We supply walk-past show figures to small dinosaur parks, museums and shopping centres.
We want an animatronic triceratops of about pony size, standing on an imitation rock.

1. Thirty a year, at a middle price.
2. It must nod (at least 350 mm at the beak), look round (at least 450 mm from side to side at the beak), open its mouth (at least 130 mm at the tip), blink both eyes within 1.5 s, breathe visibly at both flanks (at least 20 mm, 12 to 18 times a minute) and wag its tail (at least 300 mm at the tip).
3. All movement stays inside 3.4 m length, 1.1 m width and 1.7 m height. At rest it passes a 1.0 m doorway.
4. At most 150 kg, hoisted in two slings.
5. It bolts to the floor with four M12 anchors. Staff may step on the rock.
6. Our control box gives 24 V DC at 15 A through a 16-pole M23 plug, 8 A a pole. It switches six motor circuits and reads one home contact for each. There is no compressed air on site.
7. Nobody rides it, but visitors will touch it. The mouth may close on a hand with at most 40 N, and fingers must not reach the drives. A 100 N tug at the snout or push at the flank must do no harm.
8. If a drive part breaks, head and tail may go at most 10° past their normal travel.
9. It runs short programmes ten hours a day, indoors or under a roof with blown rain.
10. The maker is a steel and foam figure workshop. It has no press or casting tools, and motors and bearings must be bought ones.

The designer's answer:

**What the brief turns into**

The hard load is the head. With its frill, horns and jaw I allow 20.8 kg, and 10 kg for the neck. Together they act about 0.367 m ahead of the nodding axis: 30.8 × 9.81 × 0.367 = 111 N m, held all day. The other hard limit is the control box, with six motors, one contact each and no air.

**Decisions**

1. **Cranks that turn one way.** A motor that reverses on the joint needs a signal at both ends of travel, and the box reads only one contact a motor. Air cylinders have no supply. So each geared motor turns a crank, and a rod rocks a lever. The linkage fixes the range: for the nod, asin(44/200) = 12.7° each way. It also multiplies torque by lever over throw.

2. **Six motors for eight moving parts.** A motor for each eyelid and each flank would need eight circuits. One 5 W motor therefore works both lids through two links, and one 30 W motor works both flanks from a single crank pin. Neck lift (60 W), head turn (40 W), jaw (30 W) and tail (40 W) take the rest.

3. **Springs hold up the head.** The neck motor gives 15 × 200/44 = 68 N m at the joint, too little for 111 N m. To relieve it by 99 N m, a counterweight 0.3 m behind the axis would need 99/(9.81 × 0.3) = 34 kg and take the figure to about 165 kg. Two tension springs do the same and weigh far less. Each pulls 290 N, 171 mm above the shaft: 2 × 290 × 0.171 = 99 N m.
   - At 10° up they shorten by 30 mm and give about 75 N m, which leaves some 35 N m for the motor.
   - At 15° down they give about 129 N m, some 22 N m more than the load.
   - Both ends lie well inside 68 N m.

4. **Two neck axes, 250 mm apart.** The lift shaft runs in two UCP204 pillow blocks on the trunk. The turn shaft, of C45, runs in two UCFL204 flange units at the front of the yoke, so only the head turns. The tail uses the same upright pivot. All three shafts are 20 mm.

5. **The legs are the structure.** A column under the belly would be in plain sight. Posts of 40 × 40 × 2.5 tube hide in the legs instead. The right fore shank leans most in front, 180 mm over its height. Even with half of the 131 kg on it alone, 643 N × 180 mm / 4,414 mm³ = 26 MPa. Two cross beams carry two 30 × 30 × 2 rails, and most of the trunk is built up on those. The spring mast sees 778 N with the head down. Taken by one upright alone, the stress at its 12 mm access hole is 778 × 184 / 1,334 = 107 MPa, against 235 MPa yield. Each full nod swings it by 332 × 184 / 1,334 = 46 MPa, so fatigue has to be checked too.

6. **A jaw that closes only by spring.** A rigid rod would bite with the motor's full torque. Here the lever pushes the jaw open with a post, but shuts it through a spring. With a hand holding the mouth wide open the spring, of 1.8 mm wire, gives 5.3 N m and the jaw's weight takes off 1.7 N m. At the corner of the mouth, 156 mm from the hinge, that is 3.6/0.156 = 23 N. A spring of 2 mm wire that pulls about as hard at the shut mouth would give 6.2 N m, and 29 N at the corner. A foam palate backed with stainless sheet, and a throat wall, separate the mouth from the drives.

7. **Paddles for breathing.** Each flank has a pierced, rolled 3 mm sheet hinged at its top, lying against the inside of the foam. A 7.5° swing moves its lower edge out by about 24 mm. Each paddle gets 0.5 × 5 × 225/15 = 37.5 N m, or 170 N at that edge. I estimate that the foam needs 80 N.

8. **Foam in moulded halves, loose skin at the joints.** Thirty identical hides a year justify simple moulds over carving each one. The halves close round the finished frame; on trunk, neck and tail they rest on a cage of 6 mm rod. Foam carried solid across the neck would fight the motor, so stretch-fabric sleeves cover the neck and the tail's root, and the foam slides beneath them.

9. **Catches for a broken rod.** The neck lever hangs in a slotted plate that stops it about 3° past its travel. Stop pins of 16 mm beside each upright pivot catch the head at about 23° and the tail at about 18°.

**How the pieces are made**

- Frame: sawn tube and laser-cut plate in S235, welded and primed. Neither needs tooling.
- Hoops: rolled or bent rod. The frill's rim is S355 tube, 18 × 1.5.
- The five large cranks: 15 mm plate, laser-cut, reamed, broached for the key, and zinc-plated.
- Horns: printed in ASA, the brow horns hollow. Eyes and lids: printed in PA12, with bores drilled to size.
- Beaks, spikes, claws and rock: moulded foam. The rock has ribs down to the floor.
- Bought: geared motors, bearing units, rod ends, bushes, pins, connector, terminal strip and fasteners.

**Wiring**

A 16-core cable climbs the left hind leg to a terminal strip in the trunk: six motor lines, six contacts, three returns and earth. A four-core lead goes on to each motor, with slack loops at both neck axes. The motors' rated currents add up to 8.7 A. With the neck stalled the total is 12.5 A, and that motor's own 6.3 A stays under 8 A a pole.

**Assembly**

1. Weld and prime the base, and bond the rock over it.
2. Weld and prime the trunk frame, and bolt its four feet down with sixteen M10 bolts.
3. Fit the neck, breathing and tail motors, then the yoke, then the skull with jaw and eyes already built in.
4. Draw on the balance springs. Fit paddles and tail, and tie the leads.
5. Turn every crank through a full circle, then run the bare frame for a day.
6. Glue on foam and sleeves, then beaks, horns, spikes and claws. Brush silicone over every seam.
7. On site, fit the anchors and press in the four rock plugs that hide them.

For service, the seam over a drive is cut open, then glued, stitched and sealed again.

**Check against the brief**

| Need | Verdict |
|---|---|
| Thirty a year, middle price | Suited to the volume; not costed |
| Nod 350 mm | Met: 1,017 × (sin 10° + sin 15°) = 440 mm |
| Look round 450 mm | Met: 2 × 767 × sin 20° = 525 mm |
| Mouth 130 mm | Met: about 159 mm |
| Blink in 1.5 s | Met: the crank turns once a second |
| Breathing | 15 a minute, met; 24 mm at the paddle's lower edge, the effect through the foam to be tested |
| Tail 300 mm | Met: 2 × 850 × sin 12° = 353 mm |
| Moving space | Met: about 3.02 m long; 0.96 m wide as the frill's spikes swing out; 1.53 m high at the horn tips with the head up |
| 1.0 m doorway | Met: about 0.82 m at rest |
| 150 kg | Met on estimate: budget 115 kg, pieces as drawn nearer 131 kg; weigh the first one |
| Two slings | To be tested for marks in the foam |
| M12 anchors | Met: four 14 mm holes |
| Stepping on the rock | To be tested |
| Control box | Met in running; six motors starting at once would draw about 22 A (2.5 × 8.7), so the programme must start them one after another |
| Mouth at most 40 N | 23 N at the corner of the mouth; anything that holds the jaw wide open less than about 90 mm from the hinge (3.6/40) feels more than 40 N: not met there. Before release the jaw spring's posts must move, so that it has room to be softer still and its lever arm shrinks as the mouth is held open. Their places have to be worked out to bring this under 40 N as deep as a hand can reach; that, and whether the spring still shuts the mouth, is to be tested |
| Fingers kept from drives | Barriers fitted; to be tested with a probe |
| 100 N tug or push | 68 MPa in the snout tube, against 235 MPa yield. But a sideways tug puts 100 × 0.767 × 42/120 = 27 N m on the turn motor's gears, which are rated 10 N m and see 25 N m at stall: not shown to hold. The turn drive needs a gearbox rated for that load; the whole path to be tested |
| Broken drive part | Met in angle for a broken rod, at most 6° past travel. A neck lever broken above its slotted plate leaves the head on its springs alone, with no catch: not met there until the yoke gets a second stop of its own; that and the impact to be tested |
| Ten hours a day, blown rain | Not shown: fatigue of spring hooks, uprights and frame welds to be worked out, wear and sealing to be tested |

**Trade-offs, and what must still change**

The model doesn't yet include the changes needed before release: its neck and jaw cranks still lack slipping clutches and the moved home contacts, and its jaw spring's posts haven't been moved. The stronger turn gearbox and the yoke's second stop are missing as well.

- The neck has no overload clutch, so nobody may hang on the head. Visitors will try, so before release the neck crank needs a slipping clutch that lets the head sink before the gears strip, with the home contact moved to the crank. Its slip torque has to be worked out for a hanging visitor, and so has the strength of neck, skull, rod and motor shaft, which take the whole load at the ends of travel, where the clutch cannot slip.
- There are no brakes. Holding still relies on the worm gears and, at neck and jaw, on the clutches as well.
- The skin is the only weather seal, and every repair inside cuts it.
- The tail's sleeve stretches by about a quarter at full swing, so its hems need watching.
- If the chin is blocked while the jaw motor stalls, the jaw plate reaches its yield point in mid-stroke and passes it near the ends of travel. A fuse acts seconds too late for that, so before release the jaw crank needs a slipping clutch too, with its home contact moved likewise. It must slip at little more than the jaw needs to move, since the linkage multiplies its torque near the ends of travel, and the plate has to be checked there.

design.py (build123d, millimetres) builds the pieces and their assembly, and ends with product, the parts list, where each made piece names the folder of its shop programs. Its other words: bodies: what moves as one, the first standing still; joins: how the copies of a body hold; joints: a tree, each at 0 in the pose drawn; stops: copies that meet at the end of a range; loops: pins that close a linkage; springs: their two ends; cables: drawn only; order: each copy with the way it comes from, and how far; show: about six seconds of the product at work; slings: cloth or cord fast to two bodies; yearly: how many are made in a year; spec: the ratings, loads, sizes and flows of such a product; drives: what moves each axis. Part 1 of 4:

FILE: design.py
import math
from bisect import bisect
from functools import cache
from itertools import accumulate

from build123d import *


# The head points to -y; +x is the figure's left.

# ---- Steel frame
BASE_TUBE, BASE_WALL, POST_WALL = 40, 2.5, 2.5
TUBE, SKULL_TUBE, WALL = 30, 20, 2
ROD, PLATE, ARM_PLATE, THICK_PLATE = 6, 5, 6, 8
LEG_X, SHOULDER_Y, HIP_Y, KNEE_Z = 260, -290, 360, 470
RAIL_X, RAIL_TOP, RAIL_FRONT, RAIL_REAR = 73, 830, -445, 725
ROCK_TOP = 120

# ---- Axes
PILLOW_HEIGHT, PILLOW_BOLTS, FLANGE_UNIT_BOLTS, SHAFT_D = 33.3, 95, 90, 20  # UCP204 and UCFL204
LIFT_Y, LIFT_Z = -380, RAIL_TOP + ARM_PLATE + PILLOW_HEIGHT
TURN_Y = LIFT_Y - 250
JAW_Y, JAW_Z = TURN_Y - 370, 790
EYE_X, EYE_Y, EYE_Z, EYE_R = 124, -980, 1020, 20
BREATH_Y = LIFT_Y + 500
TAIL_Y, TAIL_Z = LIFT_Y + 1150, 740
LIFT_UP, LIFT_DOWN, TURN_SWING, JAW_OPEN, LID_SHUT, BREATH_SWING, TAIL_SWING = 10, 15, 20, 25, 70, 7.5, 12
TAIL_DROOP = 9

# ---- Skin. Rows along y: y, half width, bottom, top, height of the widest line, fullness.
# The skin runs smoothly just inside its rows. A relief is (line of points, width, height).
HEAD_ROWS = [
    (-1397, 5, 846, 868, 857, 2), (-1396, 18, 800, 908, 850, 2), (-1375, 42, 700, 948, 835, 2),
    (-1335, 63, 722, 976, 825, 2.1), (-1280, 81, 722, 1006, 820, 2.3), (-1215, 97, 712, 1012, 815, 2.4),
    (-1150, 118, 676, 1008, 810, 2.5), (-1080, 148, 662, 1046, 825, 2.6), (-1000, 178, 652, 1096, 850, 2.7),
    (-920, 198, 642, 1106, 880, 2.6), (-860, 208, 638, 1104, 900, 2.5)]
# Half rings from the crest to the throat: up the frill's face, round its rim and down its back.
FRILL_RINGS = [
    [(0, -770, 1096), (76, -775, 1090), (140, -785, 1062), (188, -795, 1015), (212, -803, 962), (220, -812, 912), (204, -816, 855), (190, -816, 780), (150, -810, 703), (82, -806, 655), (0, -806, 640)],
    [(0, -600, 1216), (122, -592, 1208), (218, -595, 1138), (272, -640, 1046), (290, -690, 968), (274, -768, 900), (204, -794, 866), (186, -790, 790), (146, -784, 708), (80, -780, 658), (0, -780, 644)],
    [(0, -400, 1362), (162, -368, 1346), (292, -385, 1234), (346, -465, 1086), (348, -580, 960), (312, -722, 888), (204, -776, 872), (184, -768, 795), (144, -760, 712), (79, -756, 662), (0, -756, 648)],
    [(0, -304, 1424), (176, -268, 1398), (318, -290, 1272), (378, -392, 1096), (378, -528, 946), (326, -690, 876), (202, -758, 872), (182, -750, 798), (142, -742, 715), (78, -738, 665), (0, -738, 651)],
    [(0, -272, 1384), (152, -240, 1358), (276, -266, 1248), (330, -372, 1084), (330, -508, 944), (282, -664, 880), (188, -742, 872), (170, -736, 802), (132, -728, 724), (72, -724, 677), (0, -724, 664)],
    [(0, -370, 1314), (138, -342, 1300), (250, -362, 1206), (298, -446, 1070), (300, -560, 958), (258, -684, 902), (176, -738, 872), (158, -732, 806), (122, -724, 734), (66, -720, 690), (0, -720, 677)],
    [(0, -570, 1168), (100, -562, 1158), (182, -570, 1104), (230, -616, 1024), (244, -662, 958), (222, -716, 908), (164, -736, 870), (146, -730, 810), (112, -724, 746), (60, -720, 704), (0, -720, 692)],
    [(0, -706, 1076), (62, -706, 1066), (118, -708, 1030), (158, -712, 984), (176, -718, 938), (172, -728, 900), (148, -732, 862), (130, -728, 812), (100, -724, 760), (54, -722, 722), (0, -722, 710)]]
NAPE_ROW = (-728, 110, 755, 990, 875, 2)
# Frill ovals: middle, long half axis, short half axis.
FRILL_OVALS = [((162, -536, 1208), (-8, 154, 110), (70, 10, -40)), ((286, -622, 1030), (23, 84, 44), (30, 3, -44))]
HEAD_RELIEF = [
    ([(0, -745, 1120), (0, -600, 1220), (0, -400, 1355), (0, -320, 1400)], 30, 13),  # crest of the frill
    ([(56, -720, 1122), (62, -600, 1208), (66, -440, 1316)], 26, -9),  # hollow beside it
    ([(102, -958, 1068)], 58, 34),  # horn boss
    ([(106, -1058, 1005), (120, -1025, 1056), (138, -972, 1072), (158, -922, 1048), (176, -905, 1000)], 21, 15),  # brow
    ([(146, -992, 1016)], 30, -13),  # eye hollow
    ([(136, -1006, 1022), (148, -982, 1042), (164, -954, 1024)], 9, 5),  # rims of the eye
    ([(136, -1006, 1016), (152, -982, 998), (165, -954, 1014)], 9, 4),
    ([(128, -1038, 990), (156, -992, 958), (170, -940, 990)], 14, 7),  # fold under the eye
    ([(0, -1290, 995)], 52, 11),  # nose boss
    ([(52, -1270, 945), (68, -1238, 918)], 19, -13),  # nostril
    ([(48, -1312, 925), (40, -1290, 985), (64, -1215, 960), (84, -1196, 890)], 15, 10),  # nostril's rim
    ([(184, -975, 815)], 48, 22),  # cheek boss
    ([(192, -900, 960), (200, -900, 880), (190, -950, 825)], 30, 10),  # cheek bone
    ([(200, -822, 1000), (214, -822, 935)], 15, 11),  # ear fold
    ([(210, -792, 985), (224, -792, 940)], 14, -7),
    ([(244, -770, 945), (290, -700, 925)], 28, 10),  # roll along the frill's lower edge
    ([(88, -1225, 800), (102, -1180, 792), (108, -1152, 755)], 15, 6),  # corner of the mouth
    ([(60, -905, 652), (140, -890, 705), (186, -868, 790)], 14, -6),  # throat folds
    ([(40, -850, 645), (135, -838, 695), (190, -830, 800)], 14, -6)]
MOUTH_LINE = [(-1367, 696), (-1358, 760), (-1335, 784), (-1290, 790), (-1215, 779), (-1178, 756), (-1156, 705), (-1120, 630)]
BEAK_TOP, BEAK_CORNER = (-1342, 968), (-1226, 783)
JAW_ROWS = [
    (-1360, 5, 714, 726, 721, 2), (-1358, 20, 696, 734, 722, 2.2), (-1338, 42, 672, 741, 722, 2.5), (-1290, 62, 652, 750, 724, 2.7),
    (-1235, 77, 646, 768, 728, 2.8), (-1180, 82, 650, 772, 730, 2.8), (-1125, 82, 664, 768, 730, 2.8), (-1080, 82, 712, 764, 730, 2.8),
    (-1045, 80, 694, 758, 730, 2.8), (-1026, 70, 692, 752, 730, 2.8)]
JAW_SLOT, CHIN_TOP, CHIN_BOTTOM = 85, (-1208, 768), (-1252, 648)
# Horns: middle and radius, from the buried root to the tip.
BROW_HORN = [((108, -952, 1062), 36), ((105, -957, 1090), 47), ((92, -974, 1150), 41), ((73, -1003, 1215), 36),
             ((50, -1058, 1312), 29), ((30, -1122, 1372), 18), ((23, -1148, 1390), 12), ((22, -1153, 1393), 3)]
NOSE_HORN = [((0, -1284, 965), 30), ((0, -1287, 990), 39), ((0, -1298, 1040), 31), ((0, -1311, 1088), 19),
             ((0, -1316, 1108), 12), ((0, -1317, 1112), 3)]
# Spikes: root and a point on the way to the tip; the first stands on the middle plane.
SPIKES = [((0, -304, 1394), (0, -272, 1464)), ((160, -274, 1366), (186, -216, 1417)), ((290, -296, 1252), (340, -241, 1268)),
          ((347, -396, 1088), (400, -338, 1078)), ((348, -530, 960), (400, -502, 915)), ((304, -686, 898), (345, -696, 834))]
SPIKE_LENGTH, SPIKE_WIDTH, SPIKE_THICK, SPIKE_ROOT = 80, 92, 44, 20
FLUTES, SPIKE_FLUTE, HORN_FLUTE = 14, 0.05, 0.025  # lengthwise grooves: their number, and their depth as a share of the radius
CHEEK_POINT = ((192, -978, 812), (250, -930, 753))
NECK_BALL, NECK_BALL_HIGH, NECK_GAP, TAIL_GAP, SKIN = 204, 226, 12, 8, 1.5
COLLAR_HALF, COLLAR_ABOVE, COLLAR_BELOW, COLLAR_FRONT = 232, 272, 342, LIFT_Y - 150
NECK_WAIST, NECK_REAR = (-582, 207, 610, 1095, LIFT_Z, 2), -394
NECK_FOLD, NECK_FOLD_PITCH = 10, 48
NECK_SKIN_YS, TAIL_SKIN_YS, SKIN_RADIAL = (-768, -456), (TAIL_Y - 55, TAIL_Y + 118), 1.6
NECK_FOLDS = range(NECK_SKIN_YS[0] + 3 * NECK_FOLD_PITCH // 2, COLLAR_FRONT, NECK_FOLD_PITCH)
TRUNK_ROWS = [
    (-494, 196, 572, 1096, 866, 2), (-492, 230, 528, 1134, 860, 2.05), (-430, 256, 488, 1166, 840, 2.2), (-320, 280, 474, 1182, 825, 2.3),
    (-170, 322, 450, 1196, 815, 2.25), (0, 346, 420, 1204, 805, 2.2), (170, 340, 446, 1184, 810, 2.1), (340, 302, 516, 1132, 820, 2.1),
    (500, 238, 566, 1052, 800, 2.1), (640, 192, 572, 962, 765, 2.1), (725, 168, 573, 912, 742, 2)]
RUMP_BALL = 165
TAIL_SOCKET = (RUMP_BALL + TAIL_GAP, RUMP_BALL + TAIL_GAP + 1)  # half width and half height
FLANK_FOLDS = [(-150, 3, 6, 12), (-85, 2, 5, 10), (-20, 3, 7, 7), (45, 2, 5, 5), (112, 3, 7, -2), (175, 2, 5, -4)]  # y, from, to, lean
TRUNK_RELIEF = [([(262, -314, 930), (272, -320, 880)], 68, 30),  # shoulder blade
                ([(238, -340, 1026), (228, -250, 1055)], 64, -21),  # hollow that the frill swings through
                ([(190, 220, 1100), (185, 360, 1060), (175, 470, 990)], 70, 14)]  # hip
# The tail, about its own axis
TAIL_ROWS = [(70, 162, -165, 162, 0, 2), (130, 156, -168, 152, -10, 2), (260, 118, -166, 88, -41, 2), (420, 86, -158, 26, -66, 2),
             (580, 58, -152, -30, -92, 2), (720, 37, -148, -70, -110, 2), (820, 20, -134, -92, -113, 2), (848, 12, -122, -98, -110, 2), (850, 3, -113, -107, -110, 2)]
TAIL_FOLDS, TAIL_HEM_IN = (250, 325, 405, 490), 1.2  # the skin's rear hem lies against the socket
# Legs: z, middle in y, half width in x, half depth in y.
SHOULDER_ROWS = [(715, -340, 96, 122), (810, -336, 92, 130), (895, -324, 80, 124), (975, -314, 56, 88), (1010, -312, 12, 30)]
THIGH_ROWS = [(800, 330, 116, 182), (905, 316, 106, 172), (985, 306, 72, 134), (1035, 298, 34, 84), (1045, 296, 12, 30)]
LEG_SET_IN = (12, 34, 66, 105)  # the last four rows lean into the trunk
LEGS = {
    "Left fore": (1, [(120, -290, 92, 94), (150, -290, 92, 96), (205, -268, 64, 70), (290, -260, 70, 76), (385, -250, 78, 82), (460, -266, 100, 108), (585, -322, 90, 100)] + SHOULDER_ROWS),
    "Right fore": (-1, [(120, -474, 92, 94), (150, -470, 90, 94), (205, -432, 62, 68), (320, -372, 68, 76), (440, -316, 74, 84), (585, -320, 90, 100)] + SHOULDER_ROWS),
    "Left hind": (1, [(120, 410, 90, 92), (148, 412, 88, 92), (200, 432, 58, 64), (320, 414, 60, 70), (470, 354, 82, 102), (640, 326, 104, 152)] + THIGH_ROWS),
    "Right hind": (-1, [(120, 545, 90, 92), (148, 546, 88, 92), (200, 530, 60, 70), (320, 462, 62, 76), (470, 380, 80, 100), (640, 334, 104, 152)] + THIGH_ROWS)}
CLAW_ANGLES, CLAW_RING = (-60, -20, 20, 60), 78
CLAW_ROWS = [(y, half, -high, high, 0, 2.2) for y, half, high in ((-46, 6, 8), (-45, 19, 26), (-30, 32, 46), (-10, 28, 54), (6, 18, 42))]
ROCK_OUTLINE = [(-160, -724), (-25, -768), (137, -732), (290, -690), (304, -660), (314, -571), (372, -470), (404, -267), (416, 8), (402, 246), (372, 414), (388, 580),
                (255, 596), (110, 486), (-30, 480), (-150, 600), (-240, 684), (-368, 650), (-362, 480), (-306, 380), (-312, 50), (-322, -250), (-366, -420), (-362, -560), (-255, -630)]
ROCK_TIERS = [(0, 1), (36, 0.995), (50, 0.975), (88, 0.97), (104, 0.96), (ROCK_TOP, 0.94)]  # height, share of the outline
ROCK_LEVEL, ROCK_CRAGS, ROCK_GRID = 112, (1.01, 0.99, 1.015, 1, 1.01, 0.98, 1.005), 20
ROCK_RELIEF = [
    ([(-150, -610), (20, -560), (130, -600), (270, -540)], 24, -16), ([(-120, -420), (-60, -280), (90, -190)], 26, -14),
    ([(-200, -140), (-110, 20), (-130, 220)], 26, -14), ([(130, -20), (250, 20), (400, 130)], 24, -14),
    ([(40, 260), (170, 210), (390, 250)], 24, -12), ([(30, -690), (70, -670)], 32, 7), ([(180, -650), (170, -600)], 28, 7),
    ([(-200, -650)], 40, 6), ([(20, -440), (130, -450)], 50, 7), ([(110, -740), (120, -680)], 24, -16),
    ([(410, -130), (350, -90)], 24, -14), ([(-310, -190), (-300, 60), (-290, 300)], 104, -52), ([(-70, 520), (40, 490)], 70, -35)]
CHEEK_POINT_SIZE = (98, 70, 56)
# Rooms in the foam
SKULL_ROOM = [(-1190, 24, 860, 950, 900, 2.5), (-1160, 62, 820, 968, 890, 2.6), (-1080, 92, 770, 992, 880, 3), (-1000, 122, 712, 1062, 880, 3.4),
              (-920, 152, 690, 1070, 885, 3), (-850, 162, 686, 1068, 890, 2.6), (-790, 146, 700, 1052, 885, 2.3), (-715, 120, 730, 1015, 875, 2)]
COLLAR_ROOM = [(LIFT_Y + d, COLLAR_HALF * 1.02 * math.sqrt(1 - (d / 330) ** 2), LIFT_Z - 1.02 * math.sqrt(COLLAR_BELOW ** 2 - d * d),
                LIFT_Z + 1.02 * math.sqrt(COLLAR_ABOVE ** 2 - d * d), LIFT_Z, 2) for d in range(-150, 151, 50)]
RUMP_ROOM = [(490, 150, 670, 975, 820, 2), (590, 162, 612, 950, 785, 2.1), (700, 140, 608, 888, 748, 2.1), (770, 137, 604, 876, 740, 2.1),
             (830, 118, 622, 858, 740, 2), (880, 102, 638, 842, 740, 2), (950, 102, 638, 842, 740, 2)]
THROAT_R, THROAT_WALL_Y, PALATE_REAR = 118, -920, -955
MOUTH_POCKET = [(-200, -170), (52, -170), (10, -13), (22, -13), (22, 20), (-22, 20), (-22, 5), (-60, -8), (-200, -8)]  # about the jaw's hinge
ROCK_CHANNEL_XS, ROCK_CHANNEL_Y, ROCK_CHANNEL = range(-180, 181, 72), -25, (36, 700, 48)
PLUG_D, PLUG_THICK, PLUG_SQUEEZE, WELL_D = 48, 20, 2, 36
HORN_HOLLOW = [((96, -969, 1138), 35), ((73, -1003, 1215), 31), ((56, -1043, 1285), 25), ((47, -1066, 1320), 2)]
INSEAM_TOP = {leg: 570 if "fore" in leg else 630 for leg in LEGS}
TONGUE_ROWS = [(-1300, 5, -4, 5, 0, 2), (-1299, 16, -12, 14, 0, 2), (-1262, 28, -22, 24, 0, 2.2), (-1200, 40, -32, 34, 0, 2.4), (-1140, 40, -40, 42, 0, 2.4), (-1118, 32, -34, 36, 0, 2.4)]

# ---- Base and trunk
FOOT_Y = {"Left fore": -282, "Right fore": -470, "Left hind": 420, "Right hind": 550}
FEET = [(LEGS[leg][0] * LEG_X, y) for leg, y in FOOT_Y.items()]
POST_Y = {leg: SHOULDER_Y if "fore" in leg else HIP_Y for leg in LEGS}
BASE_FRONT, BASE_REAR_LEFT, BASE_REAR_RIGHT, TIE_YS = -530, 580, 610, (-470, 420)
FLANGE, FLANGE_BOLTS, FLANGE_CORNER, CABLE_HOLE, ANCHOR_TAB, ANCHOR_HOLE = 100, 70, 15, 24, 50, 14
ANCHOR_XS, ANCHOR_OUT, FOOT_PAD = (-50, 120), 28, 10
ANCHOR_TABS = [Pos(x, y + way * BASE_TUBE / 2) * Rot(0, 0, 90 * way) for y, way in ((TIE_YS[0], 1), (TIE_YS[-1], -1)) for x in ANCHOR_XS]
ANCHORS = [(tab * Pos(ANCHOR_OUT, 0)).position for tab in ANCHOR_TABS]
FLANGE_TOP = BASE_TUBE + FOOT_PAD + THICK_PLATE
BEAM_TOP = RAIL_TOP - TUBE
BEAM_BOTTOM = BEAM_TOP - BASE_TUBE
UPRIGHT_YS, GROMMET_X, SHELF_Y, EARTH_BEHIND = (-10, 250), 140, 305, 28
STRIP_WAYS, STRIP_PITCH, STRIP_WIDTH, STRIP_BASE = 16, 9.5, 22, 7.5
STRIP_SCREWS = (STRIP_WAYS + 1) * STRIP_PITCH
LEAD_D, RAIL_CLIP_YS, TAIL_CLIP_Y, POST_CLIP_Z, YOKE_CLIP_Y, SKULL_CLIP_Y = 6, (110, -40, -190), 450, 965, -490, -785
HOOP_Z = RAIL_TOP
HOOPS = [(-255, 245), (-170, 262), (-90, 272), (UPRIGHT_YS[0], 272), (UPRIGHT_YS[1], 272), (400, 228), (520, 168)]  # y, radius
STAYED_HOOPS = (0, 3, 4, 6)
STRINGER_ANGLES, STRINGER_BEND, STRINGER_PAST = (-68, -32, 50, 77), 30, 20
BACKBONE_FRONT, BACKBONE_TOP = -105, HOOP_Z + 268.6
PILLOW_X, LIFT_SHAFT, TURN_SHAFT = 112, 270, 200
KING_BOTTOM, KING_TOP, SPRING_Z, SPRING_X, SPRING_PIN = 809, 1060, 1040, 38, 110
KING_CAP, LEVER_TIP = 36, 26
SPRING_WIRE, SPRING_OUTER, SPRING_COILS, SPRING_PITCH = 4, 34, 43, 4.5  # open-wound, so without initial tension
SPRING_FREE = SPRING_COILS * SPRING_PITCH + SPRING_WIRE + 2 * (SPRING_OUTER - 2 * SPRING_WIRE)  # inside the hooks
STEM_D, HOOK_GROOVE, HOOK_GROOVE_D = 10, 4, 8
SPRING_START = (STEM_D + SPRING_WIRE) / 2
SPRING_FITTED = UPRIGHT_YS[0] - LIFT_Y - 2 * SPRING_START
SPRING_REACH = 2 * SPRING_START + HOOK_GROOVE_D  # the two hooks reach so much further, round their bars

# ---- The two upright pivots
FORK_GAP, HUB_LENGTH, HUB_BOLT_Z, SHAFT_BELOW = 120, 118, 40, 41
HUB_BORE, HUB_BOLT_HOLE = SHAFT_D + 0.03, 8.1
STOP_RADIUS, STOP_ANGLE, STOP_PIN_D, STOP_PIN = 55, 42.5, 16, 70
NECK_FORK_Z, TAIL_FORK_Z = KING_BOTTOM, BEAM_TOP - PLATE - FORK_GAP
NECK_BAR_Y, NECK_BAR_Z = -560, NECK_FORK_Z + TUBE + SKULL_TUBE / 2
YOKE_NOSE, YOKE_COLLAR, YOKE_HOLE = 34, 25, TUBE + 0.4
# The neck's oval hoops lie on one taper: y, radius, heights of the lower and the upper arc's centre.
NECK_FRONT_HOOP, NECK_REAR_HOOP = (TURN_Y - YOKE_NOSE - 1.5 * ROD, 150, 840, 880), (LIFT_Y - TUBE / 2 - 1.5 * ROD, 178, 760, 905)
NECK_STAY_ZS, NECK_STRINGER_ANGLES, NECK_STRINGER, NECK_MOUTH = (932.5, 948), (-30, 35), 290, (-830, 130, 860, 880)
DROP_TUBE_AT = (-20, TAIL_Y - 68)
TAIL_RINGS = [(200, 96), (300, 80), (400, 64), (500, 48)]  # along the tail, radius
TAIL_TUBE_END = 700

# ---- Skull
SKULL_Y, SKULL_BOTTOM, SKULL_ARM_ZS = -850, JAW_Z - SKULL_TUBE / 2, (825, 880)
BROW_Y, BROW_TOP, BROW_WAIST, BROW_BOSS = -947, 1054, 16, 30
BROW_BOTTOM = BROW_TOP - SKULL_TUBE
HORN_STEM_X, HORN_STEM_D, HORN_STEM_WALL, HORN_STEM, HORN_SCREW_D, HORN_SCREW = 106, 20, 3.5, 62, 12, 80
SNOUT_FRONT, SNOUT_Z, NOSE_STEM_Y, NOSE_STEM_D, NOSE_STEM = -1298, 940, -1286, 14, 90
SNOUT_BRACE = [(-950, JAW_Z + SKULL_TUBE / 2), (-1150, SNOUT_Z - SKULL_TUBE / 2)]
JAW_BLOCK, JAW_BLOCK_ENDS, JAW_LEVER_X, JAW_ARM_X = 25, (-40.5, 34), 36, 42.5
JAW_PIN_D, JAW_BUSH_D = 12, 16
JAW_PLATE, JAW_PLATE_Z, JAW_PLATE_YS, JAW_PLATE_NOSE = 3, 723, (-1060, -1100, -1308), 20
GUARD_SHEET, GUARD_Z, GUARD_SCREW_XS = 1, JAW_Z + JAW_BLOCK / 2, (-20, 15)
JAW_POST_D, JAW_POST, JAW_POST_GROOVE, JAW_POST_GROOVE_D, JAW_HOOK_X = 8, 28, 2.5, 6, 60
LEVER_POST_R, ARM_POST_R, ARM_POST_ANGLE, POST_PLAY = 45, 112, 126, 0.3
JAW_SPRING_WIRE, JAW_SPRING_OUTER, JAW_SPRING_COILS, JAW_SPRING_PITCH = 1.8, 16, 17, 2  # open-wound, so without initial tension
JAW_SPRING_FREE = JAW_SPRING_COILS * JAW_SPRING_PITCH + JAW_SPRING_WIRE + 2 * (JAW_SPRING_OUTER - 2 * JAW_SPRING_WIRE)  # inside the hooks
JAW_SPRING_REACH = JAW_POST_D + JAW_SPRING_WIRE + JAW_POST_GROOVE_D  # of the two hooks, round their posts
EYE_LUG_X, EYE_FLAT, EYE_SCREWS = 91, 19, [(-6, -28), (6, -28)]
LID_GAP, LID_WALL, LID_ARC, LID_HUB_R, LID_HUB_END, LID_PIN_Y, LID_PIN_D, LID_PIN_HOLE = 1.5, 2, 130, 6, 34, 28, 2, 2.05
LID_SHAFT_D, LID_SHAFT_START, LID_SHAFT, LID_PLATE_Y = 6, -18, 83, -935
EYE_BORE, LID_BORE, EYE_SOCKET_R, EYE_OPENING, EYE_GAZE = LID_SHAFT_D + 0.2, LID_SHAFT_D + 0.1, 25.5, (19, 12), 3
CREST_FOOT, FRILL_APEX, FRILL_LEAN = (SKULL_Y + SKULL_TUBE / 2, 1040), (-354, 1341), 54
FRILL_HOOP_D, FRILL_HOOP_WALL, FRILL_HOOP_R, FRILL_HOOP_ARC, SADDLE = 18, 1.5, 234, 75, 20
FRILL_CHORD, FRILL_UNDERSIDE = round(FRILL_HOOP_R * math.cos(math.radians(FRILL_HOOP_ARC))) - 7, (180, 190)
FRILL_PLANE = Pos(0, *FRILL_APEX) * Rot(FRILL_LEAN, 0, 0) * Pos(0, -FRILL_HOOP_R, 0)

# ---- Breathing paddles
PADDLE_X, PADDLE_Z, PADDLE_HALF, PADDLE_SHEET, PADDLE_ANGLES = 200, 980, 92, 3, (-12, 42)
ARM_RIB = [(PADDLE_ANGLES[0] + 1, 8), (10, 14), (32, 22)]  # angle on the paddle, depth
PADDLE_R = HOOPS[3][1] + 1.5 * ROD - PADDLE_SHEET
HINGE_BAR_HALF, PADDLE_PIN_D, PADDLE_HOLE, PADDLE_PLAY = PADDLE_X + 12, 8, 8.3, 3
HINGE_BAR_Y = PADDLE_HALF + PADDLE_PLAY + SKULL_TUBE / 2
BREATH_MOTOR_Y = BREATH_Y + 20

# ---- Drives. Heights count from a motor's mounting face, along its shaft.
MOTOR_BOLT_CIRCLE, MOTOR_SHAFT_D, MOTOR_JOURNAL_D = 50.8, 14, 17  # wiper motor: three M6 bosses
KEY_WIDTH, KEY_TOP, KEYWAY_TOP = 5, 9, 9.3  # DIN 6885 key 5 x 5, from the shaft's axis
CRANK_Z, CRANK_THICK, CRANK_HUB_R, CRANK_SPACER, LEVER_SPACER = 17, 15, 16, 5, 5
CRANK_SET_SCREWS, CRANK_SET_SCREW = ((0, KEY_TOP), (90, MOTOR_SHAFT_D / 2)), (6, 8)  # angle from the key and where the tip bears; size
BALL_Z = CRANK_Z + CRANK_THICK + CRANK_SPACER
MOTOR_SOCKET = (-25, 0, -58)
ROD_ENDS = {8: (24, 9, 12, 36, 16), 6: (20, 7, 9, 30, 13)}  # ISO 12240-4: eye, its width, the ball's width, length, shank
ROD_GRIP, ROD_EDGE, SHAFT_EDGE, SPACER_EDGE = 10, 0.5, 1, 0.3
SPACERS = {8: (12, 8.2), 6: (8.8, 6.1)}  # outside, bore
WIDE_SPACERS = {8: (16, 8.2), 6: (14, 6.1)}
LID_MOTOR_SHAFT_D, LID_BOSS, LINK_SHEET, LINK_STACK = 6, 7.5, 2, 2.5
SENSOR_FACE, SENSOR_SCREW = 18.5, 36  # from the lid crank's axis
LID_MOTOR_HOLES, LID_CRANK_Z = [(x, y) for x in (-9, 24) for y in (-9, 9)], 9

UP, DOWN = (Align.CENTER, Align.CENTER, Align.MIN), (Align.CENTER, Align.CENTER, Align.MAX)


def polar(radius, angle):
    return Vector(radius * math.cos(math.radians(angle)), radius * math.sin(math.radians(angle)))


def heading(way):
    return math.degrees(math.atan2(way.Y, way.X))


def elbow(start, end, first, second, side):
    """The heading of the first of two links that reach from start to end."""
    span = end - start
    return heading(span) + side * math.degrees(math.acos((first ** 2 + span.length ** 2 - second ** 2) / (2 * first * span.length)))


def neck_oval(y):
    share = (y - NECK_FRONT_HOOP[0]) / (NECK_REAR_HOOP[0] - NECK_FRONT_HOOP[0])
    return tuple(a + share * (b - a) for a, b in zip(NECK_FRONT_HOOP, NECK_REAR_HOOP))


NECK_HOOPS = [NECK_FRONT_HOOP, neck_oval(NECK_BAR_Y), NECK_REAR_HOOP]
NECK_BAR_HALF = NECK_HOOPS[1][1] - ROD / 2
CREST_SPAN = Vector(FRILL_APEX) - Vector(CREST_FOOT)  # the frill's spine lies on its hoop
CREST_SLOPE = heading(CREST_SPAN) + math.degrees(math.asin((SKULL_TUBE + FRILL_HOOP_D) / 2 / CREST_SPAN.length))
CREST_LENGTH = round(CREST_SPAN.length) + SADDLE
CREST = Pos(0, *CREST_FOOT) * Rot(CREST_SLOPE, 0, 0)


class Linkage:
    """A crank that rocks a lever through a rod, laid out on the motor's mounting face."""

    def __init__(self, face, lever, drawn, middle, throw, rod, side, can, size, centre=None, pivot=(0, 0), stack=0):
        self.face, self.lever, self.drawn, self.throw, self.rod, self.size = face, lever, drawn, throw, rod, size
        self.pivot = Vector(pivot)
        self.tip = self.pivot + polar(lever, drawn)
        self.centre = centre or polar(math.sqrt(lever ** 2 - throw ** 2), middle) + polar(rod, middle + 90 * side)
        self.angle = elbow(self.centre, self.tip, throw, rod, side)
        self.pin = self.centre + polar(throw, self.angle)
        self.ball = ROD_ENDS[size][2] if size else 0
        self.height = BALL_Z + stack + self.ball / 2 if size else LID_CRANK_Z + THICK_PLATE + stack
        self.on_plate = Pos(self.centre) * Rot(0, 0, can)
        self.motor = face.location * self.on_plate

    def at(self, point, z=0, angle=0):
        return self.face.location * Pos(point.X, point.Y, z) * Rot(0, 0, angle)

    def crank(self, z=0):
        return self.at(self.centre, z, self.angle)

    def keyed(self, z=0):
        """On the motor's shaft, with x toward its key and away from the crank pin."""
        return self.at(self.centre, z, self.angle + 180)

    def eyes(self):
        """The rod's end on the crank and its end on the lever, each with x toward the other."""
        return [self.at(a, self.height, heading(b - a)) for a, b in ((self.pin, self.tip), (self.tip, self.pin))]


NECK = Linkage(Plane((RAIL_X - TUBE / 2, LIFT_Y, LIFT_Z), (0, -1, 0), (-1, 0, 0)),
               lever=200, drawn=-90, middle=-90 + (LIFT_UP - LIFT_DOWN) / 2, throw=44, rod=190, side=-1, can=180, size=8)
TURN = Linkage(Plane((0, TURN_Y, NECK_FORK_Z + FORK_GAP + PLATE), (1, 0, 0), (0, 0, -1)),
               lever=120, drawn=-20, middle=-20, throw=42, rod=110, side=-1, can=180, size=8)
TAIL = Linkage(Plane((0, TAIL_Y, BEAM_TOP), (1, 0, 0), (0, 0, -1)),
               lever=150, drawn=54 - TAIL_SWING, middle=54, throw=32, rod=110, side=1, can=110, size=8)
JAW = Linkage(Plane((-SKULL_TUBE / 2 - PLATE, JAW_Y, JAW_Z), (0, 1, 0), (1, 0, 0)),
              lever=100, drawn=90 - JAW_OPEN / 2, middle=90, throw=22, rod=90, side=-1, can=90, size=6)
JAW_POSTS = [polar(LEVER_POST_R, JAW.drawn), polar(ARM_POST_R, ARM_POST_ANGLE)]
JAW_SPRING_ENDS = [a + (b - a).normalized() * (JAW_POST_D + JAW_SPRING_WIRE) / 2 for a, b in (JAW_POSTS, JAW_POSTS[::-1])]
JAW_SPRING_FITTED = (JAW_SPRING_ENDS[1] - JAW_SPRING_ENDS[0]).length
# One crank works both lids: the left lever hangs down and the right one stands up, so that they turn opposite ways.
LID_FACE, LID_CENTRE, LID_LEVER, LID_THROW, LID_LINKS = Plane((0, LID_PLATE_Y, EYE_Z), (-1, 0, 0), (0, 1, 0)), Vector(-40, -12), 21, 12.5, (83, 163.5)
LID = Linkage(LID_FACE, LID_LEVER, -121, None, LID_THROW, LID_LINKS[0], 1, 0, 0, LID_CENTRE, (-EYE_X, 0))
LID_RIGHT = Linkage(LID_FACE, LID_LEVER, elbow(Vector(EYE_X, 0), LID.pin, LID_LEVER, LID_LINKS[1], -1), None, LID_THROW, LID_LINKS[1], -1, 0, 0,
                    LID_CENTRE, (EYE_X, 0), LINK_STACK)
LID_SENSOR = Pos(LID.centre) * Rot(0, 0, LID.angle)
PADDLE_ARM, PADDLE_RISE, BREATH_THROW = 225, 6, 15
PADDLE_TIP = polar(PADDLE_ARM, 180 - PADDLE_RISE)
BREATH_CENTRE = Vector(0, PADDLE_TIP.Y - math.sqrt(TURN.rod ** 2 - (PADDLE_X + PADDLE_TIP.X) ** 2) - BREATH_THROW)
BREATH, BREATH_RIGHT = (Linkage(Plane((0, BREATH_MOTOR_Y, PADDLE_Z), (1, 0, 0), (0, -1, 0)), PADDLE_ARM, 90 + (90 - PADDLE_RISE) * side, None, BREATH_THROW, TURN.rod,
                                -side, 180, 8, BREATH_CENTRE, (side * PADDLE_X, 0), stack) for side, stack in ((1, 0), (-1, ROD_ENDS[8][2] + LEVER_SPACER)))
ACCESS_D, ACCESS_Z = 12, PADDLE_Z + BREATH_CENTRE.Y - MOTOR_BOLT_CIRCLE / 2  # for the driver of the breathing motor's lowest screw
WIPER_DRIVES = {"Neck": NECK, "Turn": TURN, "Tail": TAIL, "Jaw": JAW, "Breathing": BREATH}
LARGE_LINKS, SMALL_LINKS = [NECK, TURN, TAIL, BREATH, BREATH_RIGHT], [JAW]


def cage_line(past):
    """Corners of the line over all hoops, carried on past the first and the last."""
    def beyond(end, near):
        share = past / abs(end[0] - near[0])
        return tuple(a + share * (a - b) for a, b in zip(end, near))
    return [beyond(*HOOPS[:2]), *HOOPS[1:3], *HOOPS[4:-1], beyond(*HOOPS[:-3:-1])]


# ================================================================ Sculpting

def smooth(points, t, closed=False):
    """The point at t on the cubic B-spline of a row of points; an open one starts and ends on its end points."""
    n = len(points)
    i = math.floor(t) if closed else min(int(t), n - 2)
    u = t - i
    if closed:
        four = [points[(i + k) % n] for k in (-1, 0, 1, 2)]
    else:
        b, c = points[i], points[i + 1]
        four = [points[i - 1] if i else [2 * p - q for p, q in zip(b, c)], b, c,
                points[i + 2] if i < n - 2 else [2 * q - p for p, q in zip(b, c)]]
    w = ((1 - u) ** 3, 3 * u ** 3 - 6 * u * u + 4, 3 * (u + u * u - u ** 3) + 1, u ** 3)
    return tuple((w[0] * a + w[1] * b + w[2] * c + w[3] * d) / 6 for a, b, c, d in zip(*four))


def evenly(run, count):
    """Places on a spline that part its length evenly; run is that length at every twentieth of a span."""
    marks = [(bisect(run, s := run[-1] * k / count) - 1, s) for k in range(count)]
    return [(i + (s - run[i]) / (run[i + 1] - run[i])) / 20 for i, s in marks]


def stations(lines, step):
    """Places along a bundle of lines, about a step apart and closer where their points crowd."""
    fine = [k / 20 for k in range(20 * (len(lines[0]) - 1) + 1)]
    spots = [[smooth(line, t) for line in lines] for t in fine]
    run = [0, *accumulate(sum(map(math.dist, a, b)) / len(lines) + step / 14 for a, b in zip(spots, spots[1:]))]
    return evenly(run, round(run[-1] / step)) + [fine[-1]]


def half_ring(y, half, bottom, top, mid, full):
    """Eleven points from the top of a row round its left side to its bottom."""
    turns = [math.radians(18 * k) for k in range(11)]
    reach = [(abs(math.sin(t)) ** full + abs(math.cos(t)) ** full) ** (-1 / full) for t in turns]
    return [(half * r * math.sin(t), y, mid + (top - mid if k < 5 else mid - bottom) * r * math.cos(t))
            for k, (t, r) in enumerate(zip(turns, reach))]


def flip(point):
    return (-point[0], point[1], point[2])


def whole(half):
    """A half ring and its mirror image, starting low on the right side."""
    ring = half + [flip(p) for p in half[-2:0:-1]]
    return ring[11:] + ring[:11]


def both_sides(relief):
    return relief + [([flip(p) for p in line], width, height) for line, width, height in relief]


def ball_rows(y, z, wide, high, angles):
    """Rows whose skin is a belt of a ball; the angles run from its equator toward +y."""
    grow = [(1.01 * math.sin(math.radians(a)), 1.025 * math.cos(math.radians(a))) for a in angles]
    return [(y + wide * s, wide * c, z - high * c, z + high * c, z, 2) for s, c in grow]


def raised(point, normal, line, width):
    """How much of its height a ridge along a line has at a point of the skin."""
    best = 0
    for a, b in zip(line, line[1:] or line):
        way, off = [q - p for p, q in zip(a, b)], [q - p for p, q in zip(a, point)]
        t = min(max(sum(p * q for p, q in zip(way, off)) / (sum(p * p for p in way) or 1), 0), 1)
        off = [o - t * w for o, w in zip(off, way)]
        deep = sum(o * n for o, n in zip(off, normal))
        best = max(best, math.exp(-(sum(o * o for o in off) - deep ** 2) / width ** 2 - (deep / 42) ** 4))
    return best


def net(cage, step, around, relief=()):
    """Rings of points on the smooth skin of a cage of rings, with its ridges and folds."""
    lines = list(zip(*cage))
    rings = [[smooth(line, t) for line in lines] for t in stations(lines, step)]
    spans = [sum(map(math.dist, a, b)) for a, b in zip(lines, lines[1:] + lines[:1])]
    run = [0, *accumulate(smooth([(s,) for s in spans], k / 20 - 0.475, True)[0] for k in range(20 * len(lines)))]
    rings = [[smooth(ring, t, True) for t in evenly(run, around)] for ring in rings]
    relief = [([smooth(line, t / 3) for t in range(3 * len(line) - 2)] if 2 < len(line) < 8 else line, width, height) for line, width, height in relief]
    zones = [[(min(v) - 3 * width - 15, max(v) + 3 * width + 15) for v in zip(*line)] for line, width, _ in relief]
    first, later = (sum(map(Vector, rings[k]), Vector()) / around for k in (0, len(rings) // 3))
    outward = math.copysign(1, (Vector(rings[0][0]) - first).cross(Vector(rings[0][around // 4]) - first).dot(later - first))
    out = [list(ring) for ring in rings]
    for i in range(1, len(rings) - 1):
        fade = min(i, len(rings) - 1 - i, 3) / 3
        for k, p in enumerate(rings[i]):
            near = [r for r, (x, y, z) in zip(relief, zones) if y[0] < p[1] < y[1] and z[0] < p[2] < z[1] and x[0] < p[0] < x[1]]
            if near:
                across = Vector(rings[i][(k + 1) % around]) - Vector(rings[i][k - 1])
                normal = tuple(across.cross(Vector(rings[i + 1][k]) - Vector(rings[i - 1][k])).normalized() * outward)
                rise = fade * sum(height * raised(p, normal, line, width) for line, width, height in near)
                out[i][k] = tuple(v + rise * n for v, n in zip(p, normal))
    return out


def sculpt(cage, step, around, relief=(), way=1):
    """The solid lofted through the rings of a net, from its first ring or from its last."""
    return Solid.make_loft([Wire([Edge.make_spline([Vector(p) for p in ring], periodic=True, parameters=list(range(around + 1)))])
                            for ring in net(cage, step, around, relief)[::way]])


def cage_of(rows):
    return [whole(half_ring(*row)) for row in rows]


def row_at(rows, y):
    return min((smooth(rows, t / 40) for t in range(40 * (len(rows) - 1))), key=lambda row: abs(row[0] - y))


def fold(rows, y, first, last, lean=0):
    """A line round the left side of a body at y, between two of its eleven points."""
    return [half_ring(*row_at(rows, y + lean * (k - 5)))[k] for k in range(first, last + 1)]


def oval_relief(middle, long, short):
    """A shallow hollow with a raised rim."""
    middle, long, short = Vector(middle), Vector(long), Vector(short)
    rim = [tuple(middle + long * math.cos(k * math.pi / 12) + short * math.sin(k * math.pi / 12)) for k in range(25)]
    return [(rim, 18, 12), ([tuple(middle - long * 0.45), tuple(middle + long * 0.45)], 0.7 * short.length, -8)]


HEAD_CAGE = cage_of(HEAD_ROWS) + [whole(ring) for ring in FRILL_RINGS] + cage_of([NAPE_ROW])


@cache
def head_form():
    return sculpt(HEAD_CAGE, 12, 160, both_sides(HEAD_RELIEF + [r for oval in FRILL_OVALS for r in oval_relief(*oval)]))


@cache
def jaw_form():
    return sculpt(cage_of(JAW_ROWS), 25, 40)


NECK_ROWS = ball_rows(TURN_Y, LIFT_Z, NECK_BALL + SKIN, NECK_BALL_HIGH + SKIN, (-60, -45, -30, -15, 0)) + [NECK_WAIST] + COLLAR_ROOM[:5]
RUMP_ROWS = ball_rows(TAIL_Y, TAIL_Z, RUMP_BALL, RUMP_BALL, (0, 15, 30, 45, 60))


def grown(rows, by):
    return [(y, half + by, bottom - by, top + by, mid, full) for y, half, bottom, top, mid, full in rows]


@cache
def neck_form():
    """The foam under the neck's loose skin."""
    ball = ball_rows(TURN_Y, LIFT_Z, NECK_BALL - NECK_GAP, NECK_BALL_HIGH - NECK_GAP, (-60, -45, -30, -15, 0))
    return sculpt(cage_of(ball + grown(NECK_ROWS[len(ball):], -NECK_GAP)), 25, 40)


@cache
def trunk_form():
    rows = TRUNK_ROWS + RUMP_ROWS
    folds = [(fold(rows, *where), 17, -7) for where in FLANK_FOLDS] + TRUNK_RELIEF
    backbone = [(0, row[0], row[3] - 8) for row in TRUNK_ROWS[3:10]]
    return sculpt(cage_of(rows), 14, 80, both_sides(folds) + [(backbone, 40, 12)], -1)


@cache
def tail_form():
    return sculpt(cage_of(TAIL_ROWS), 12, 40, both_sides([(fold(TAIL_ROWS, y, 2, 8), 16, -4) for y in TAIL_FOLDS]))


def leg_middles(leg):
    """x and z of the middle of each row."""
    rows = LEGS[leg][1]
    return [(LEG_X - inward, row[0]) for inward, row in zip((0,) * (len(rows) - len(LEG_SET_IN)) + LEG_SET_IN, rows)]


@cache
def leg_form(leg, inner):
    """A leg, drawn for the left side; its rings start opposite the half that is cut from it."""
    rows = LEGS[leg][1]
    turns = [math.radians(180 + 30 * k) for k in range(12)]
    cage = [[(x + 1.04 * wide * math.cos(t), y + 1.04 * deep * math.sin(t), z) for t in turns] for (x, z), (_, y, wide, deep) in zip(leg_middles(leg), rows)]
    wrinkles = []
    for t in (1.8, 2.5, 3.6, 4.3):
        z, y, wide, deep = smooth(rows, t)
        wrinkles.append(([(LEG_X + wide * math.cos(a), y + deep * math.sin(a), z + 10 * math.cos(a)) for a in turns[1:9]], 13, -4))
    cage = [[(x, y, z - drop) for x, y, z in cage[0]] for drop in (48, 36, 24, 12)] + cage
    return sculpt([ring[6:] + ring[:6] for ring in cage] if inner else cage, 14, 36, wrinkles)


def rock_height(x, y):
    """The rock's top with its cracks and humps, and a land under each foot."""
    lands = [([(side * LEG_X + dx, rows[0][1] + dy) for dx, dy in ((-45, -60), (45, -60), (45, 40), (-45, 40), (-45, -60))], 55, 18)
             for side, rows in LEGS.values()]
    return ROCK_LEVEL + sum(height * raised((x, y, 0), (0, 0, 1), [(*p, 0) for p in line], width) for line, width, height in ROCK_RELIEF + lands)


def plug_places():
    return [Pos(p.X, p.Y, round(rock_height(p.X, p.Y)) - PLUG_THICK) for p in ANCHORS]


def rock_ground():
    xs, ys = (range(min(v) - 2 * ROCK_GRID, max(v) + 3 * ROCK_GRID, ROCK_GRID) for v in zip(*ROCK_OUTLINE))
    sections = []
    for y in ys:
        top = [Vector(x, y, rock_height(x, y)) for x in xs]
        under = Wire.make_polygon([top[-1], (xs[-1], y, -ROCK_GRID), (xs[0], y, -ROCK_GRID), top[0]], close=False)
        sections.append(Wire([Edge.make_spline(top, parameters=list(range(len(top)))), *under.edges()]))
    return Solid.make_loft(sections)


def fluted(plane, wide, thick, depth):
    """An oval ring with shallow grooves round it."""
    spots = [polar(1 - depth * (k % 2), 180 * k / FLUTES) for k in range(2 * FLUTES)]
    return Wire([Edge.make_spline([plane.from_local_coords((wide * p.X, thick * p.Y)) for p in spots], periodic=True, parameters=list(range(2 * FLUTES + 1)))])


def horn_form(rows, flute=0):
    """A round horn through middles and radii, standing on a level root."""
    rings = [smooth([(*middle, r) for middle, r in rows], k / 5) for k in range(5 * len(rows) - 4)]
    circles = []
    for k, (*middle, r) in enumerate(rings):
        way = Vector(rings[min(k + 1, len(rings) - 1)][:3]) - Vector(rings[k - 1][:3]) if k else Vector(0, 0, 1)
        way = way.normalized() * (k / 10) ** 3 + Vector(0, 0, 1)
        plane = Plane(middle, x_dir=Vector(0, 1, 0).cross(way), z_dir=way)
        circles.append(fluted(plane, r, r, flute) if flute else Wire.make_circle(r, plane))
    return Solid.make_loft(circles, ruled=True)


def point_rows(length):
    return [(-SPIKE_ROOT, 0.6), (-0.3 * SPIKE_ROOT, 1.05), (0.15 * length, 0.98), (0.6 * length, 0.56), (0.97 * length, 0.18), (length, 0.06)]


@cache
def point_form(length, width, thick):
    """A blunt, flattened cone on z = 0, with a tapered root below."""
    return sculpt([[(share * width / 2 * math.cos(a * math.pi / 6), share * thick / 2 * math.sin(a * math.pi / 6), z) for a in range(12)]
                   for z, share in point_rows(length)], 14, 12)


def spike_places():
    """The top spike, the five on the left and the five on the right, each flat along the rim."""
    roots = [flip(SPIKES[1][0])] + [root for root, _ in SPIKES] + [FRILL_RINGS[1][5]]
    left = [(root, Vector(tip) - Vector(root), Vector(roots[k + 2]) - Vector(roots[k])) for k, (root, tip) in enumerate(SPIKES)]
    right = [(flip(root), Vector(flip(tuple(way))), Vector(flip(tuple(rim)))) for root, way, rim in left[1:]]
    return [Plane(root, x_dir=way.cross(rim).cross(way), z_dir=way).location for root, way, rim in left + right]


def cheek_places():
    ends = [CHEEK_POINT, [flip(p) for p in CHEEK_POINT]]
    return [Plane(root, x_dir=(Vector(tip) - Vector(root)).cross(Vector(1, 0, 0)), z_dir=Vector(tip) - Vector(root)).location for root, tip in ends]


def claw_places(leg, side):
    return [Pos(side * LEG_X, LEGS[leg][1][0][1], ROCK_TOP) * Rot(0, 0, angle) * Pos(0, -CLAW_RING, 0) for angle in CLAW_ANGLES]


TAIL_PLACE = Pos(0, TAIL_Y, TAIL_Z) * Rot(0, 0, TAIL_SWING)


# ================================================================ Foam, horns and rock
# Over the neck and the tail's root the skin is loose: it stretches and wrinkles there while the foam slides under it. It is drawn unstretched
# The skin's fine pebbling is burnt in by hand afterwards

SIDE = Plane.YZ


def left_half(form):
    with BuildPart() as half:
        add(form)
        split(bisect_by=SIDE)
    return half.part


def mirrored(part):
    with BuildPart() as other:
        add(mirror(part, SIDE, mode=Mode.PRIVATE))
    return other.part


def ball_seat(y, z, wide, high):
    """The room in which a ball of foam turns about an upright axis."""
    with BuildPart() as seat:
        with BuildSketch(Plane((0, y, z), x_dir=(-1, 0, 0), z_dir=(0, 1, 0))):
            Ellipse(wide, high)
            split(bisect_by=Plane.YZ)
        revolve(axis=Axis((0, y, z), (0, 0, 1)))
    return seat.part


def across(low, high):
    """The plane through two points of the side view, facing forward."""
    return Plane((0, *low), x_dir=(1, 0, 0), z_dir=(0, low[1] - high[1], high[0] - low[0]))


BEAK_SEAT, CHIN_SEAT = across(BEAK_CORNER, BEAK_TOP), across(CHIN_BOTTOM, CHIN_TOP)


@cache
def half_head():
    with BuildPart() as head:
        add(left_half(head_form()))
        with BuildSketch(SIDE.offset(-200)):
            with BuildLine():
                Spline(*MOUTH_LINE)
                Polyline(MOUTH_LINE[-1], (MOUTH_LINE[0][0], MOUTH_LINE[-1][1]), MOUTH_LINE[0])
            make_face()
        extrude(amount=400, dir=(1, 0, 0), mode=Mode.SUBTRACT)
    return head.part


@cache
def head_outside():
    with BuildPart() as half:
        add(half_head())
        split(bisect_by=BEAK_SEAT, keep=Keep.BOTTOM)
        add([horn_form(BROW_HORN), horn_form(NOSE_HORN), cheek_places()[0] * point_form(*CHEEK_POINT_SIZE),
             *(place * point_form(SPIKE_LENGTH, SPIKE_WIDTH, SPIKE_THICK) for place in spike_places()[:len(SPIKES)])], mode=Mode.SUBTRACT)
    return half.part


@cache
def head_room():
    with BuildPart() as room:
        add(sculpt(cage_of(SKULL_ROOM), 40, 40))
        with BuildSketch(SIDE):  # palate and throat wall shut the mouth off from the drives
            for y, z in ((PALATE_REAR, GUARD_Z), (THROAT_WALL_Y, SKULL_BOTTOM)):
                with Locations((y, z)):
                    Rectangle(300, 200, align=Align.MAX)
        extrude(amount=200, both=True, mode=Mode.SUBTRACT)
        add(ball_seat(TURN_Y, LIFT_Z, NECK_BALL, NECK_BALL_HIGH))
        with BuildSketch(SIDE.shift_origin((0, JAW_Y, JAW_Z))):  # the lower jaw swings between the cheeks
            Circle(THROAT_R)
            with Locations((-45, 0)):
                Rectangle(200, 200, align=Align.MAX)
            Polygon(*MOUTH_POCKET, align=None, mode=Mode.INTERSECT)
        extrude(amount=JAW_SLOT, both=True)
        with Locations((0, JAW_Y, SKULL_BOTTOM)):
            Box(SKULL_TUBE, THROAT_WALL_Y - JAW_Y, 2 * SKULL_TUBE, align=(Align.CENTER, Align.MIN, Align.MIN))
        with BuildSketch(Plane.XY.offset(EYE_Z).shift_origin((0, EYE_Y, EYE_Z))):  # the eyes' sockets
            SlotCenterToCenter(2 * EYE_X, 2 * EYE_SOCKET_R)
            split(bisect_by=Plane.XZ, keep=Keep.BOTTOM)
        revolve(axis=Axis((0, EYE_Y, EYE_Z), (1, 0, 0)))
        with BuildSketch(SIDE):
            with Locations((EYE_Y - EYE_GAZE, EYE_Z)):
                Ellipse(*EYE_OPENING)
        extrude(amount=220, both=True)
        with Locations((0, LID_PLATE_Y, EYE_Z)):  # the lids' hubs and levers
            Box(2 * (EYE_X + LID_HUB_R + 3), LID_PLATE_Y - EYE_Y, 2 * (LID_HUB_R + 3), align=(Align.CENTER, Align.MAX, Align.CENTER))
            Box(2 * EYE_X + 44, 30, 62, align=(Align.CENTER, Align.MIN, Align.CENTER))
        with Locations((0, BROW_Y, BROW_BOTTOM - 1)):
            Box(2 * HORN_STEM_X + BROW_BOSS + 2, BROW_BOSS + 2, SKULL_TUBE + 10, align=UP)
        with Locations((0, SNOUT_FRONT, SNOUT_Z)):
            Box(SKULL_TUBE, 200, SKULL_TUBE, align=(Align.CENTER, Align.MIN, Align.CENTER))
        with Locations((0, NOSE_STEM_Y, SNOUT_Z)):
            Cylinder(NOSE_STEM_D / 2 + 2, 50, align=UP)
        with BuildSketch(SIDE):
            with Locations((EYE_Y + 18, EYE_Z)):
                Rectangle(66, 74)
        extrude(amount=EYE_LUG_X + 3 * PLATE, both=True)
        with Locations(CREST):
            Box(SKULL_TUBE, CREST_LENGTH, SKULL_TUBE, align=(Align.CENTER, Align.MIN, Align.CENTER))
        with Locations(CREST * Pos(0, CREST_LENGTH - SADDLE, SKULL_TUBE / 2)):
            Box(SKULL_TUBE + 2 * PLATE + 2, 2 * SADDLE + 4, SKULL_TUBE + FRILL_HOOP_D, align=DOWN)
        with BuildSketch(Plane(FRILL_PLANE)):  # the slit that takes the frill's hoop
            Circle(FRILL_HOOP_R + FRILL_HOOP_D / 2 + 0.5)
            with Locations((0, FRILL_CHORD)):
                Rectangle(800, 800, align=(Align.CENTER, Align.MIN), mode=Mode.INTERSECT)
        extrude(amount=FRILL_HOOP_D / 2, both=True)
    return room.part


@cache
def neck_outside():
    with BuildPart() as half:
        add(left_half(neck_form()))
        split(bisect_by=Plane.XZ.offset(-NECK_REAR))
    return half.part


@cache
def neck_room():
    """Lies on the neck's three hoops."""
    with BuildPart() as room:
        for y, radius, low, high in (NECK_MOUTH, neck_oval(NECK_FRONT_HOOP[0] - 15), neck_oval(NECK_REAR + 15)):
            with BuildSketch(Plane.XZ.offset(-y)):
                with Locations((0, (low + high) / 2)):
                    SlotCenterToCenter(high - low, 2 * radius + ROD, rotation=90)
        loft(ruled=True)
    return room.part


def skin_form(rings, by):
    """rings gives the cage that lies so far outside a loose skin's inner face."""
    return sculpt(rings(by), 24, 24)

def skin_panel(rings, ends, keep):
    """Half a sleeve of cloth, between two cuts across y."""
    with BuildPart() as skin:
        add(skin_form(rings, SKIN_RADIAL))
        split(bisect_by=Plane.XZ.offset(-ends[0]), keep=Keep.BOTTOM)
        split(bisect_by=Plane.XZ.offset(-ends[1]))
        add(skin_form(rings, 0), mode=Mode.SUBTRACT)
        split(bisect_by=SIDE, keep=keep)
    return skin.part


def neck_skin_rings(by):
    ys = range(NECK_SKIN_YS[0] - NECK_FOLD_PITCH // 2, NECK_SKIN_YS[1] + NECK_FOLD_PITCH, NECK_FOLD_PITCH // 2)
    return cage_of([grown([row_at(NECK_ROWS, y)], by - SKIN_RADIAL - (NECK_FOLD if y in NECK_FOLDS else 0))[0] for y in ys])


@cache
def make_neck_skin_left():
    """Its hems are glued inside the back of the head and inside the trunk's collar."""
    return skin_panel(neck_skin_rings, NECK_SKIN_YS, Keep.TOP)


def make_neck_skin_right():
    return mirrored(make_neck_skin_left())


def tail_skin_rings(by):
    socket = ball_rows(TAIL_Y, TAIL_Z, *TAIL_SOCKET, (15, 30, 45, 60, 75))
    return cage_of(grown(TRUNK_ROWS[-3:] + RUMP_ROWS[:1], by) + grown(socket, by - TAIL_HEM_IN))


@cache
def make_tail_skin_left():
    """Its hems are glued on the rump and inside the tail's socket, with the tail straight; a full swing stretches it by a quarter."""
    return skin_panel(tail_skin_rings, TAIL_SKIN_YS, Keep.TOP)


def make_tail_skin_right():
    return mirrored(make_tail_skin_left())


@cache
def trunk_outside():
    return left_half(trunk_form())


@cache
def trunk_room():
    with BuildPart() as room:
        with BuildSketch(Plane.XY.offset(HOOP_Z)):  # lies on the stringers
            Polygon((0, HOOPS[-1][0] + 25), *[(-r - 1.5 * ROD, y) for y, r in cage_line(25)[::-1]], (0, HOOPS[0][0] - 25), align=None)
        revolve(axis=Axis((0, 0, HOOP_Z), (0, 1, 0)))
        add(sculpt(cage_of(COLLAR_ROOM), 35, 40))
        add(sculpt(cage_of(RUMP_ROOM), 40, 40))
        with Locations(*[(0, y, BEAM_TOP) for y in (SHOULDER_Y, HIP_Y)]):  # slits that pass the posts
            Box(800, BASE_TUBE, 500, align=DOWN)
        with Locations((0, 0, HOOP_Z), (0, 150, HOOP_Z)):  # drains
            Cylinder(5, 500, align=DOWN)
    return room.part


@cache
def tail_outside():
    return left_half(tail_form())


@cache
def tail_room():
    (first, wide), (last, slim) = TAIL_RINGS[0], TAIL_RINGS[-1]
    taper = (wide - slim) / (last - first)
    along = Plane(Rot(-TAIL_DROOP, 0, 0))
    with BuildPart() as room:
        with BuildSketch(along):
            Polygon((0, 100), (0, TAIL_TUBE_END), (-TUBE / 2, TAIL_TUBE_END), (-TUBE / 2, last + 15), (-slim - ROD / 2 + 15 * taper, last + 15),
                    (-wide - ROD / 2 - (first - 100) * taper, 100), align=None)
        revolve(axis=Axis((0, 0, 0), along.y_dir))
        add(ball_seat(0, 0, *TAIL_SOCKET))
    return room.part


def hollowed(outside, room):
    with BuildPart() as foam:
        add(outside)
        add(room, mode=Mode.SUBTRACT)
    return foam.part


@cache
def make_head_foam_left():
    return hollowed(head_outside(), head_room())


def make_head_foam_right():
    return mirrored(make_head_foam_left())


@cache
def make_neck_foam_left():
    return hollowed(neck_outside(), neck_room())


def make_neck_foam_right():
    return mirrored(make_neck_foam_left())


@cache
def make_trunk_foam_left():
    return hollowed(trunk_outside(), trunk_room())


def make_trunk_foam_right():
    return mirrored(make_trunk_foam_left())


@cache
def make_tail_foam_left():
    return hollowed(tail_outside(), tail_room())


def make_tail_foam_right():
    return mirrored(make_tail_foam_left())


@cache
def make_frill_spike():
    rows, inside = point_rows(SPIKE_LENGTH), (2 + math.cos(math.pi / 6)) / 6
    rings = [smooth(rows, t) for t in stations([[(z, share * SPIKE_THICK) for z, share in rows]], 14)]
    with BuildPart() as spike:
        add(Solid.make_loft([fluted(Plane.XY.offset(z), inside * share * SPIKE_WIDTH, inside * share * SPIKE_THICK, SPIKE_FLUTE * min(max(z / SPIKE_ROOT, 0), 1))
                             for z, share in rings]))
    return spike.part


@cache
def make_cheek_point():
    with BuildPart() as point:
        add(point_form(*CHEEK_POINT_SIZE))
    return point.part


@cache
def make_claw():
    with BuildPart() as claw:
        add(sculpt(cage_of(CLAW_ROWS), 16, 20))
        split(bisect_by=Plane.XY)
    return claw.part


def horn(rows, stem_at, stem_d, depth, hollow=None):
    with BuildPart() as piece:
        add(horn_form(rows, HORN_FLUTE))
        with Locations((*stem_at, rows[0][0][2])):  # for its stem
            Cylinder(stem_d / 2 + 0.2, depth, align=UP, mode=Mode.SUBTRACT)
        if hollow:
            add(horn_form(hollow), mode=Mode.SUBTRACT)
    return piece.part


@cache
def make_brow_horn_left():
    return horn(BROW_HORN, (HORN_STEM_X, BROW_Y), HORN_STEM_D, HORN_STEM + HORN_SCREW_D + 3, HORN_HOLLOW)


def make_brow_horn_right():
    return mirrored(make_brow_horn_left())


def make_nose_horn():
    return horn(NOSE_HORN, (0, NOSE_STEM_Y), NOSE_STEM_D, NOSE_STEM - 12)


@cache
def half_beak():
    return half_head().split(BEAK_SEAT)


def make_upper_beak():
    with BuildPart() as beak:
        add(half_beak())
        mirror(about=SIDE)
    return beak.part


def mouth_floor():
    """The hollow that the tongue lies in, and under it the bed of the jaw's plate, which runs on into the beak."""
    half = JAW_ARM_X + ARM_PLATE
    with BuildPart() as floor:
        with Locations((0, 0, JAW_PLATE_Z)):
            add(make_jaw_plate())
        with Locations((0, JAW_PLATE_YS[1] - 5, JAW_PLATE_Z)):
            Box(2 * half, 120, 80, align=(Align.CENTER, Align.MIN, Align.MIN))
        with BuildSketch(Plane.XY.offset(JAW_PLATE_Z + JAW_PLATE)):
            with Locations((0, TONGUE_ROWS[4][0])):
                Ellipse(half - 1, TONGUE_ROWS[4][0] - TONGUE_ROWS[0][0] + 8)
        extrude(amount=80)
    return floor.part


def make_lower_beak():
    with BuildPart() as beak:
        add(jaw_form())
        split(bisect_by=CHIN_SEAT)
        add(mouth_floor(), mode=Mode.SUBTRACT)
    return beak.part


def jaw_outside():
    with BuildPart() as jaw:
        add(jaw_form())
        split(bisect_by=CHIN_SEAT, keep=Keep.BOTTOM)
    return jaw.part


def make_jaw_foam():
    return hollowed(jaw_outside(), mouth_floor())
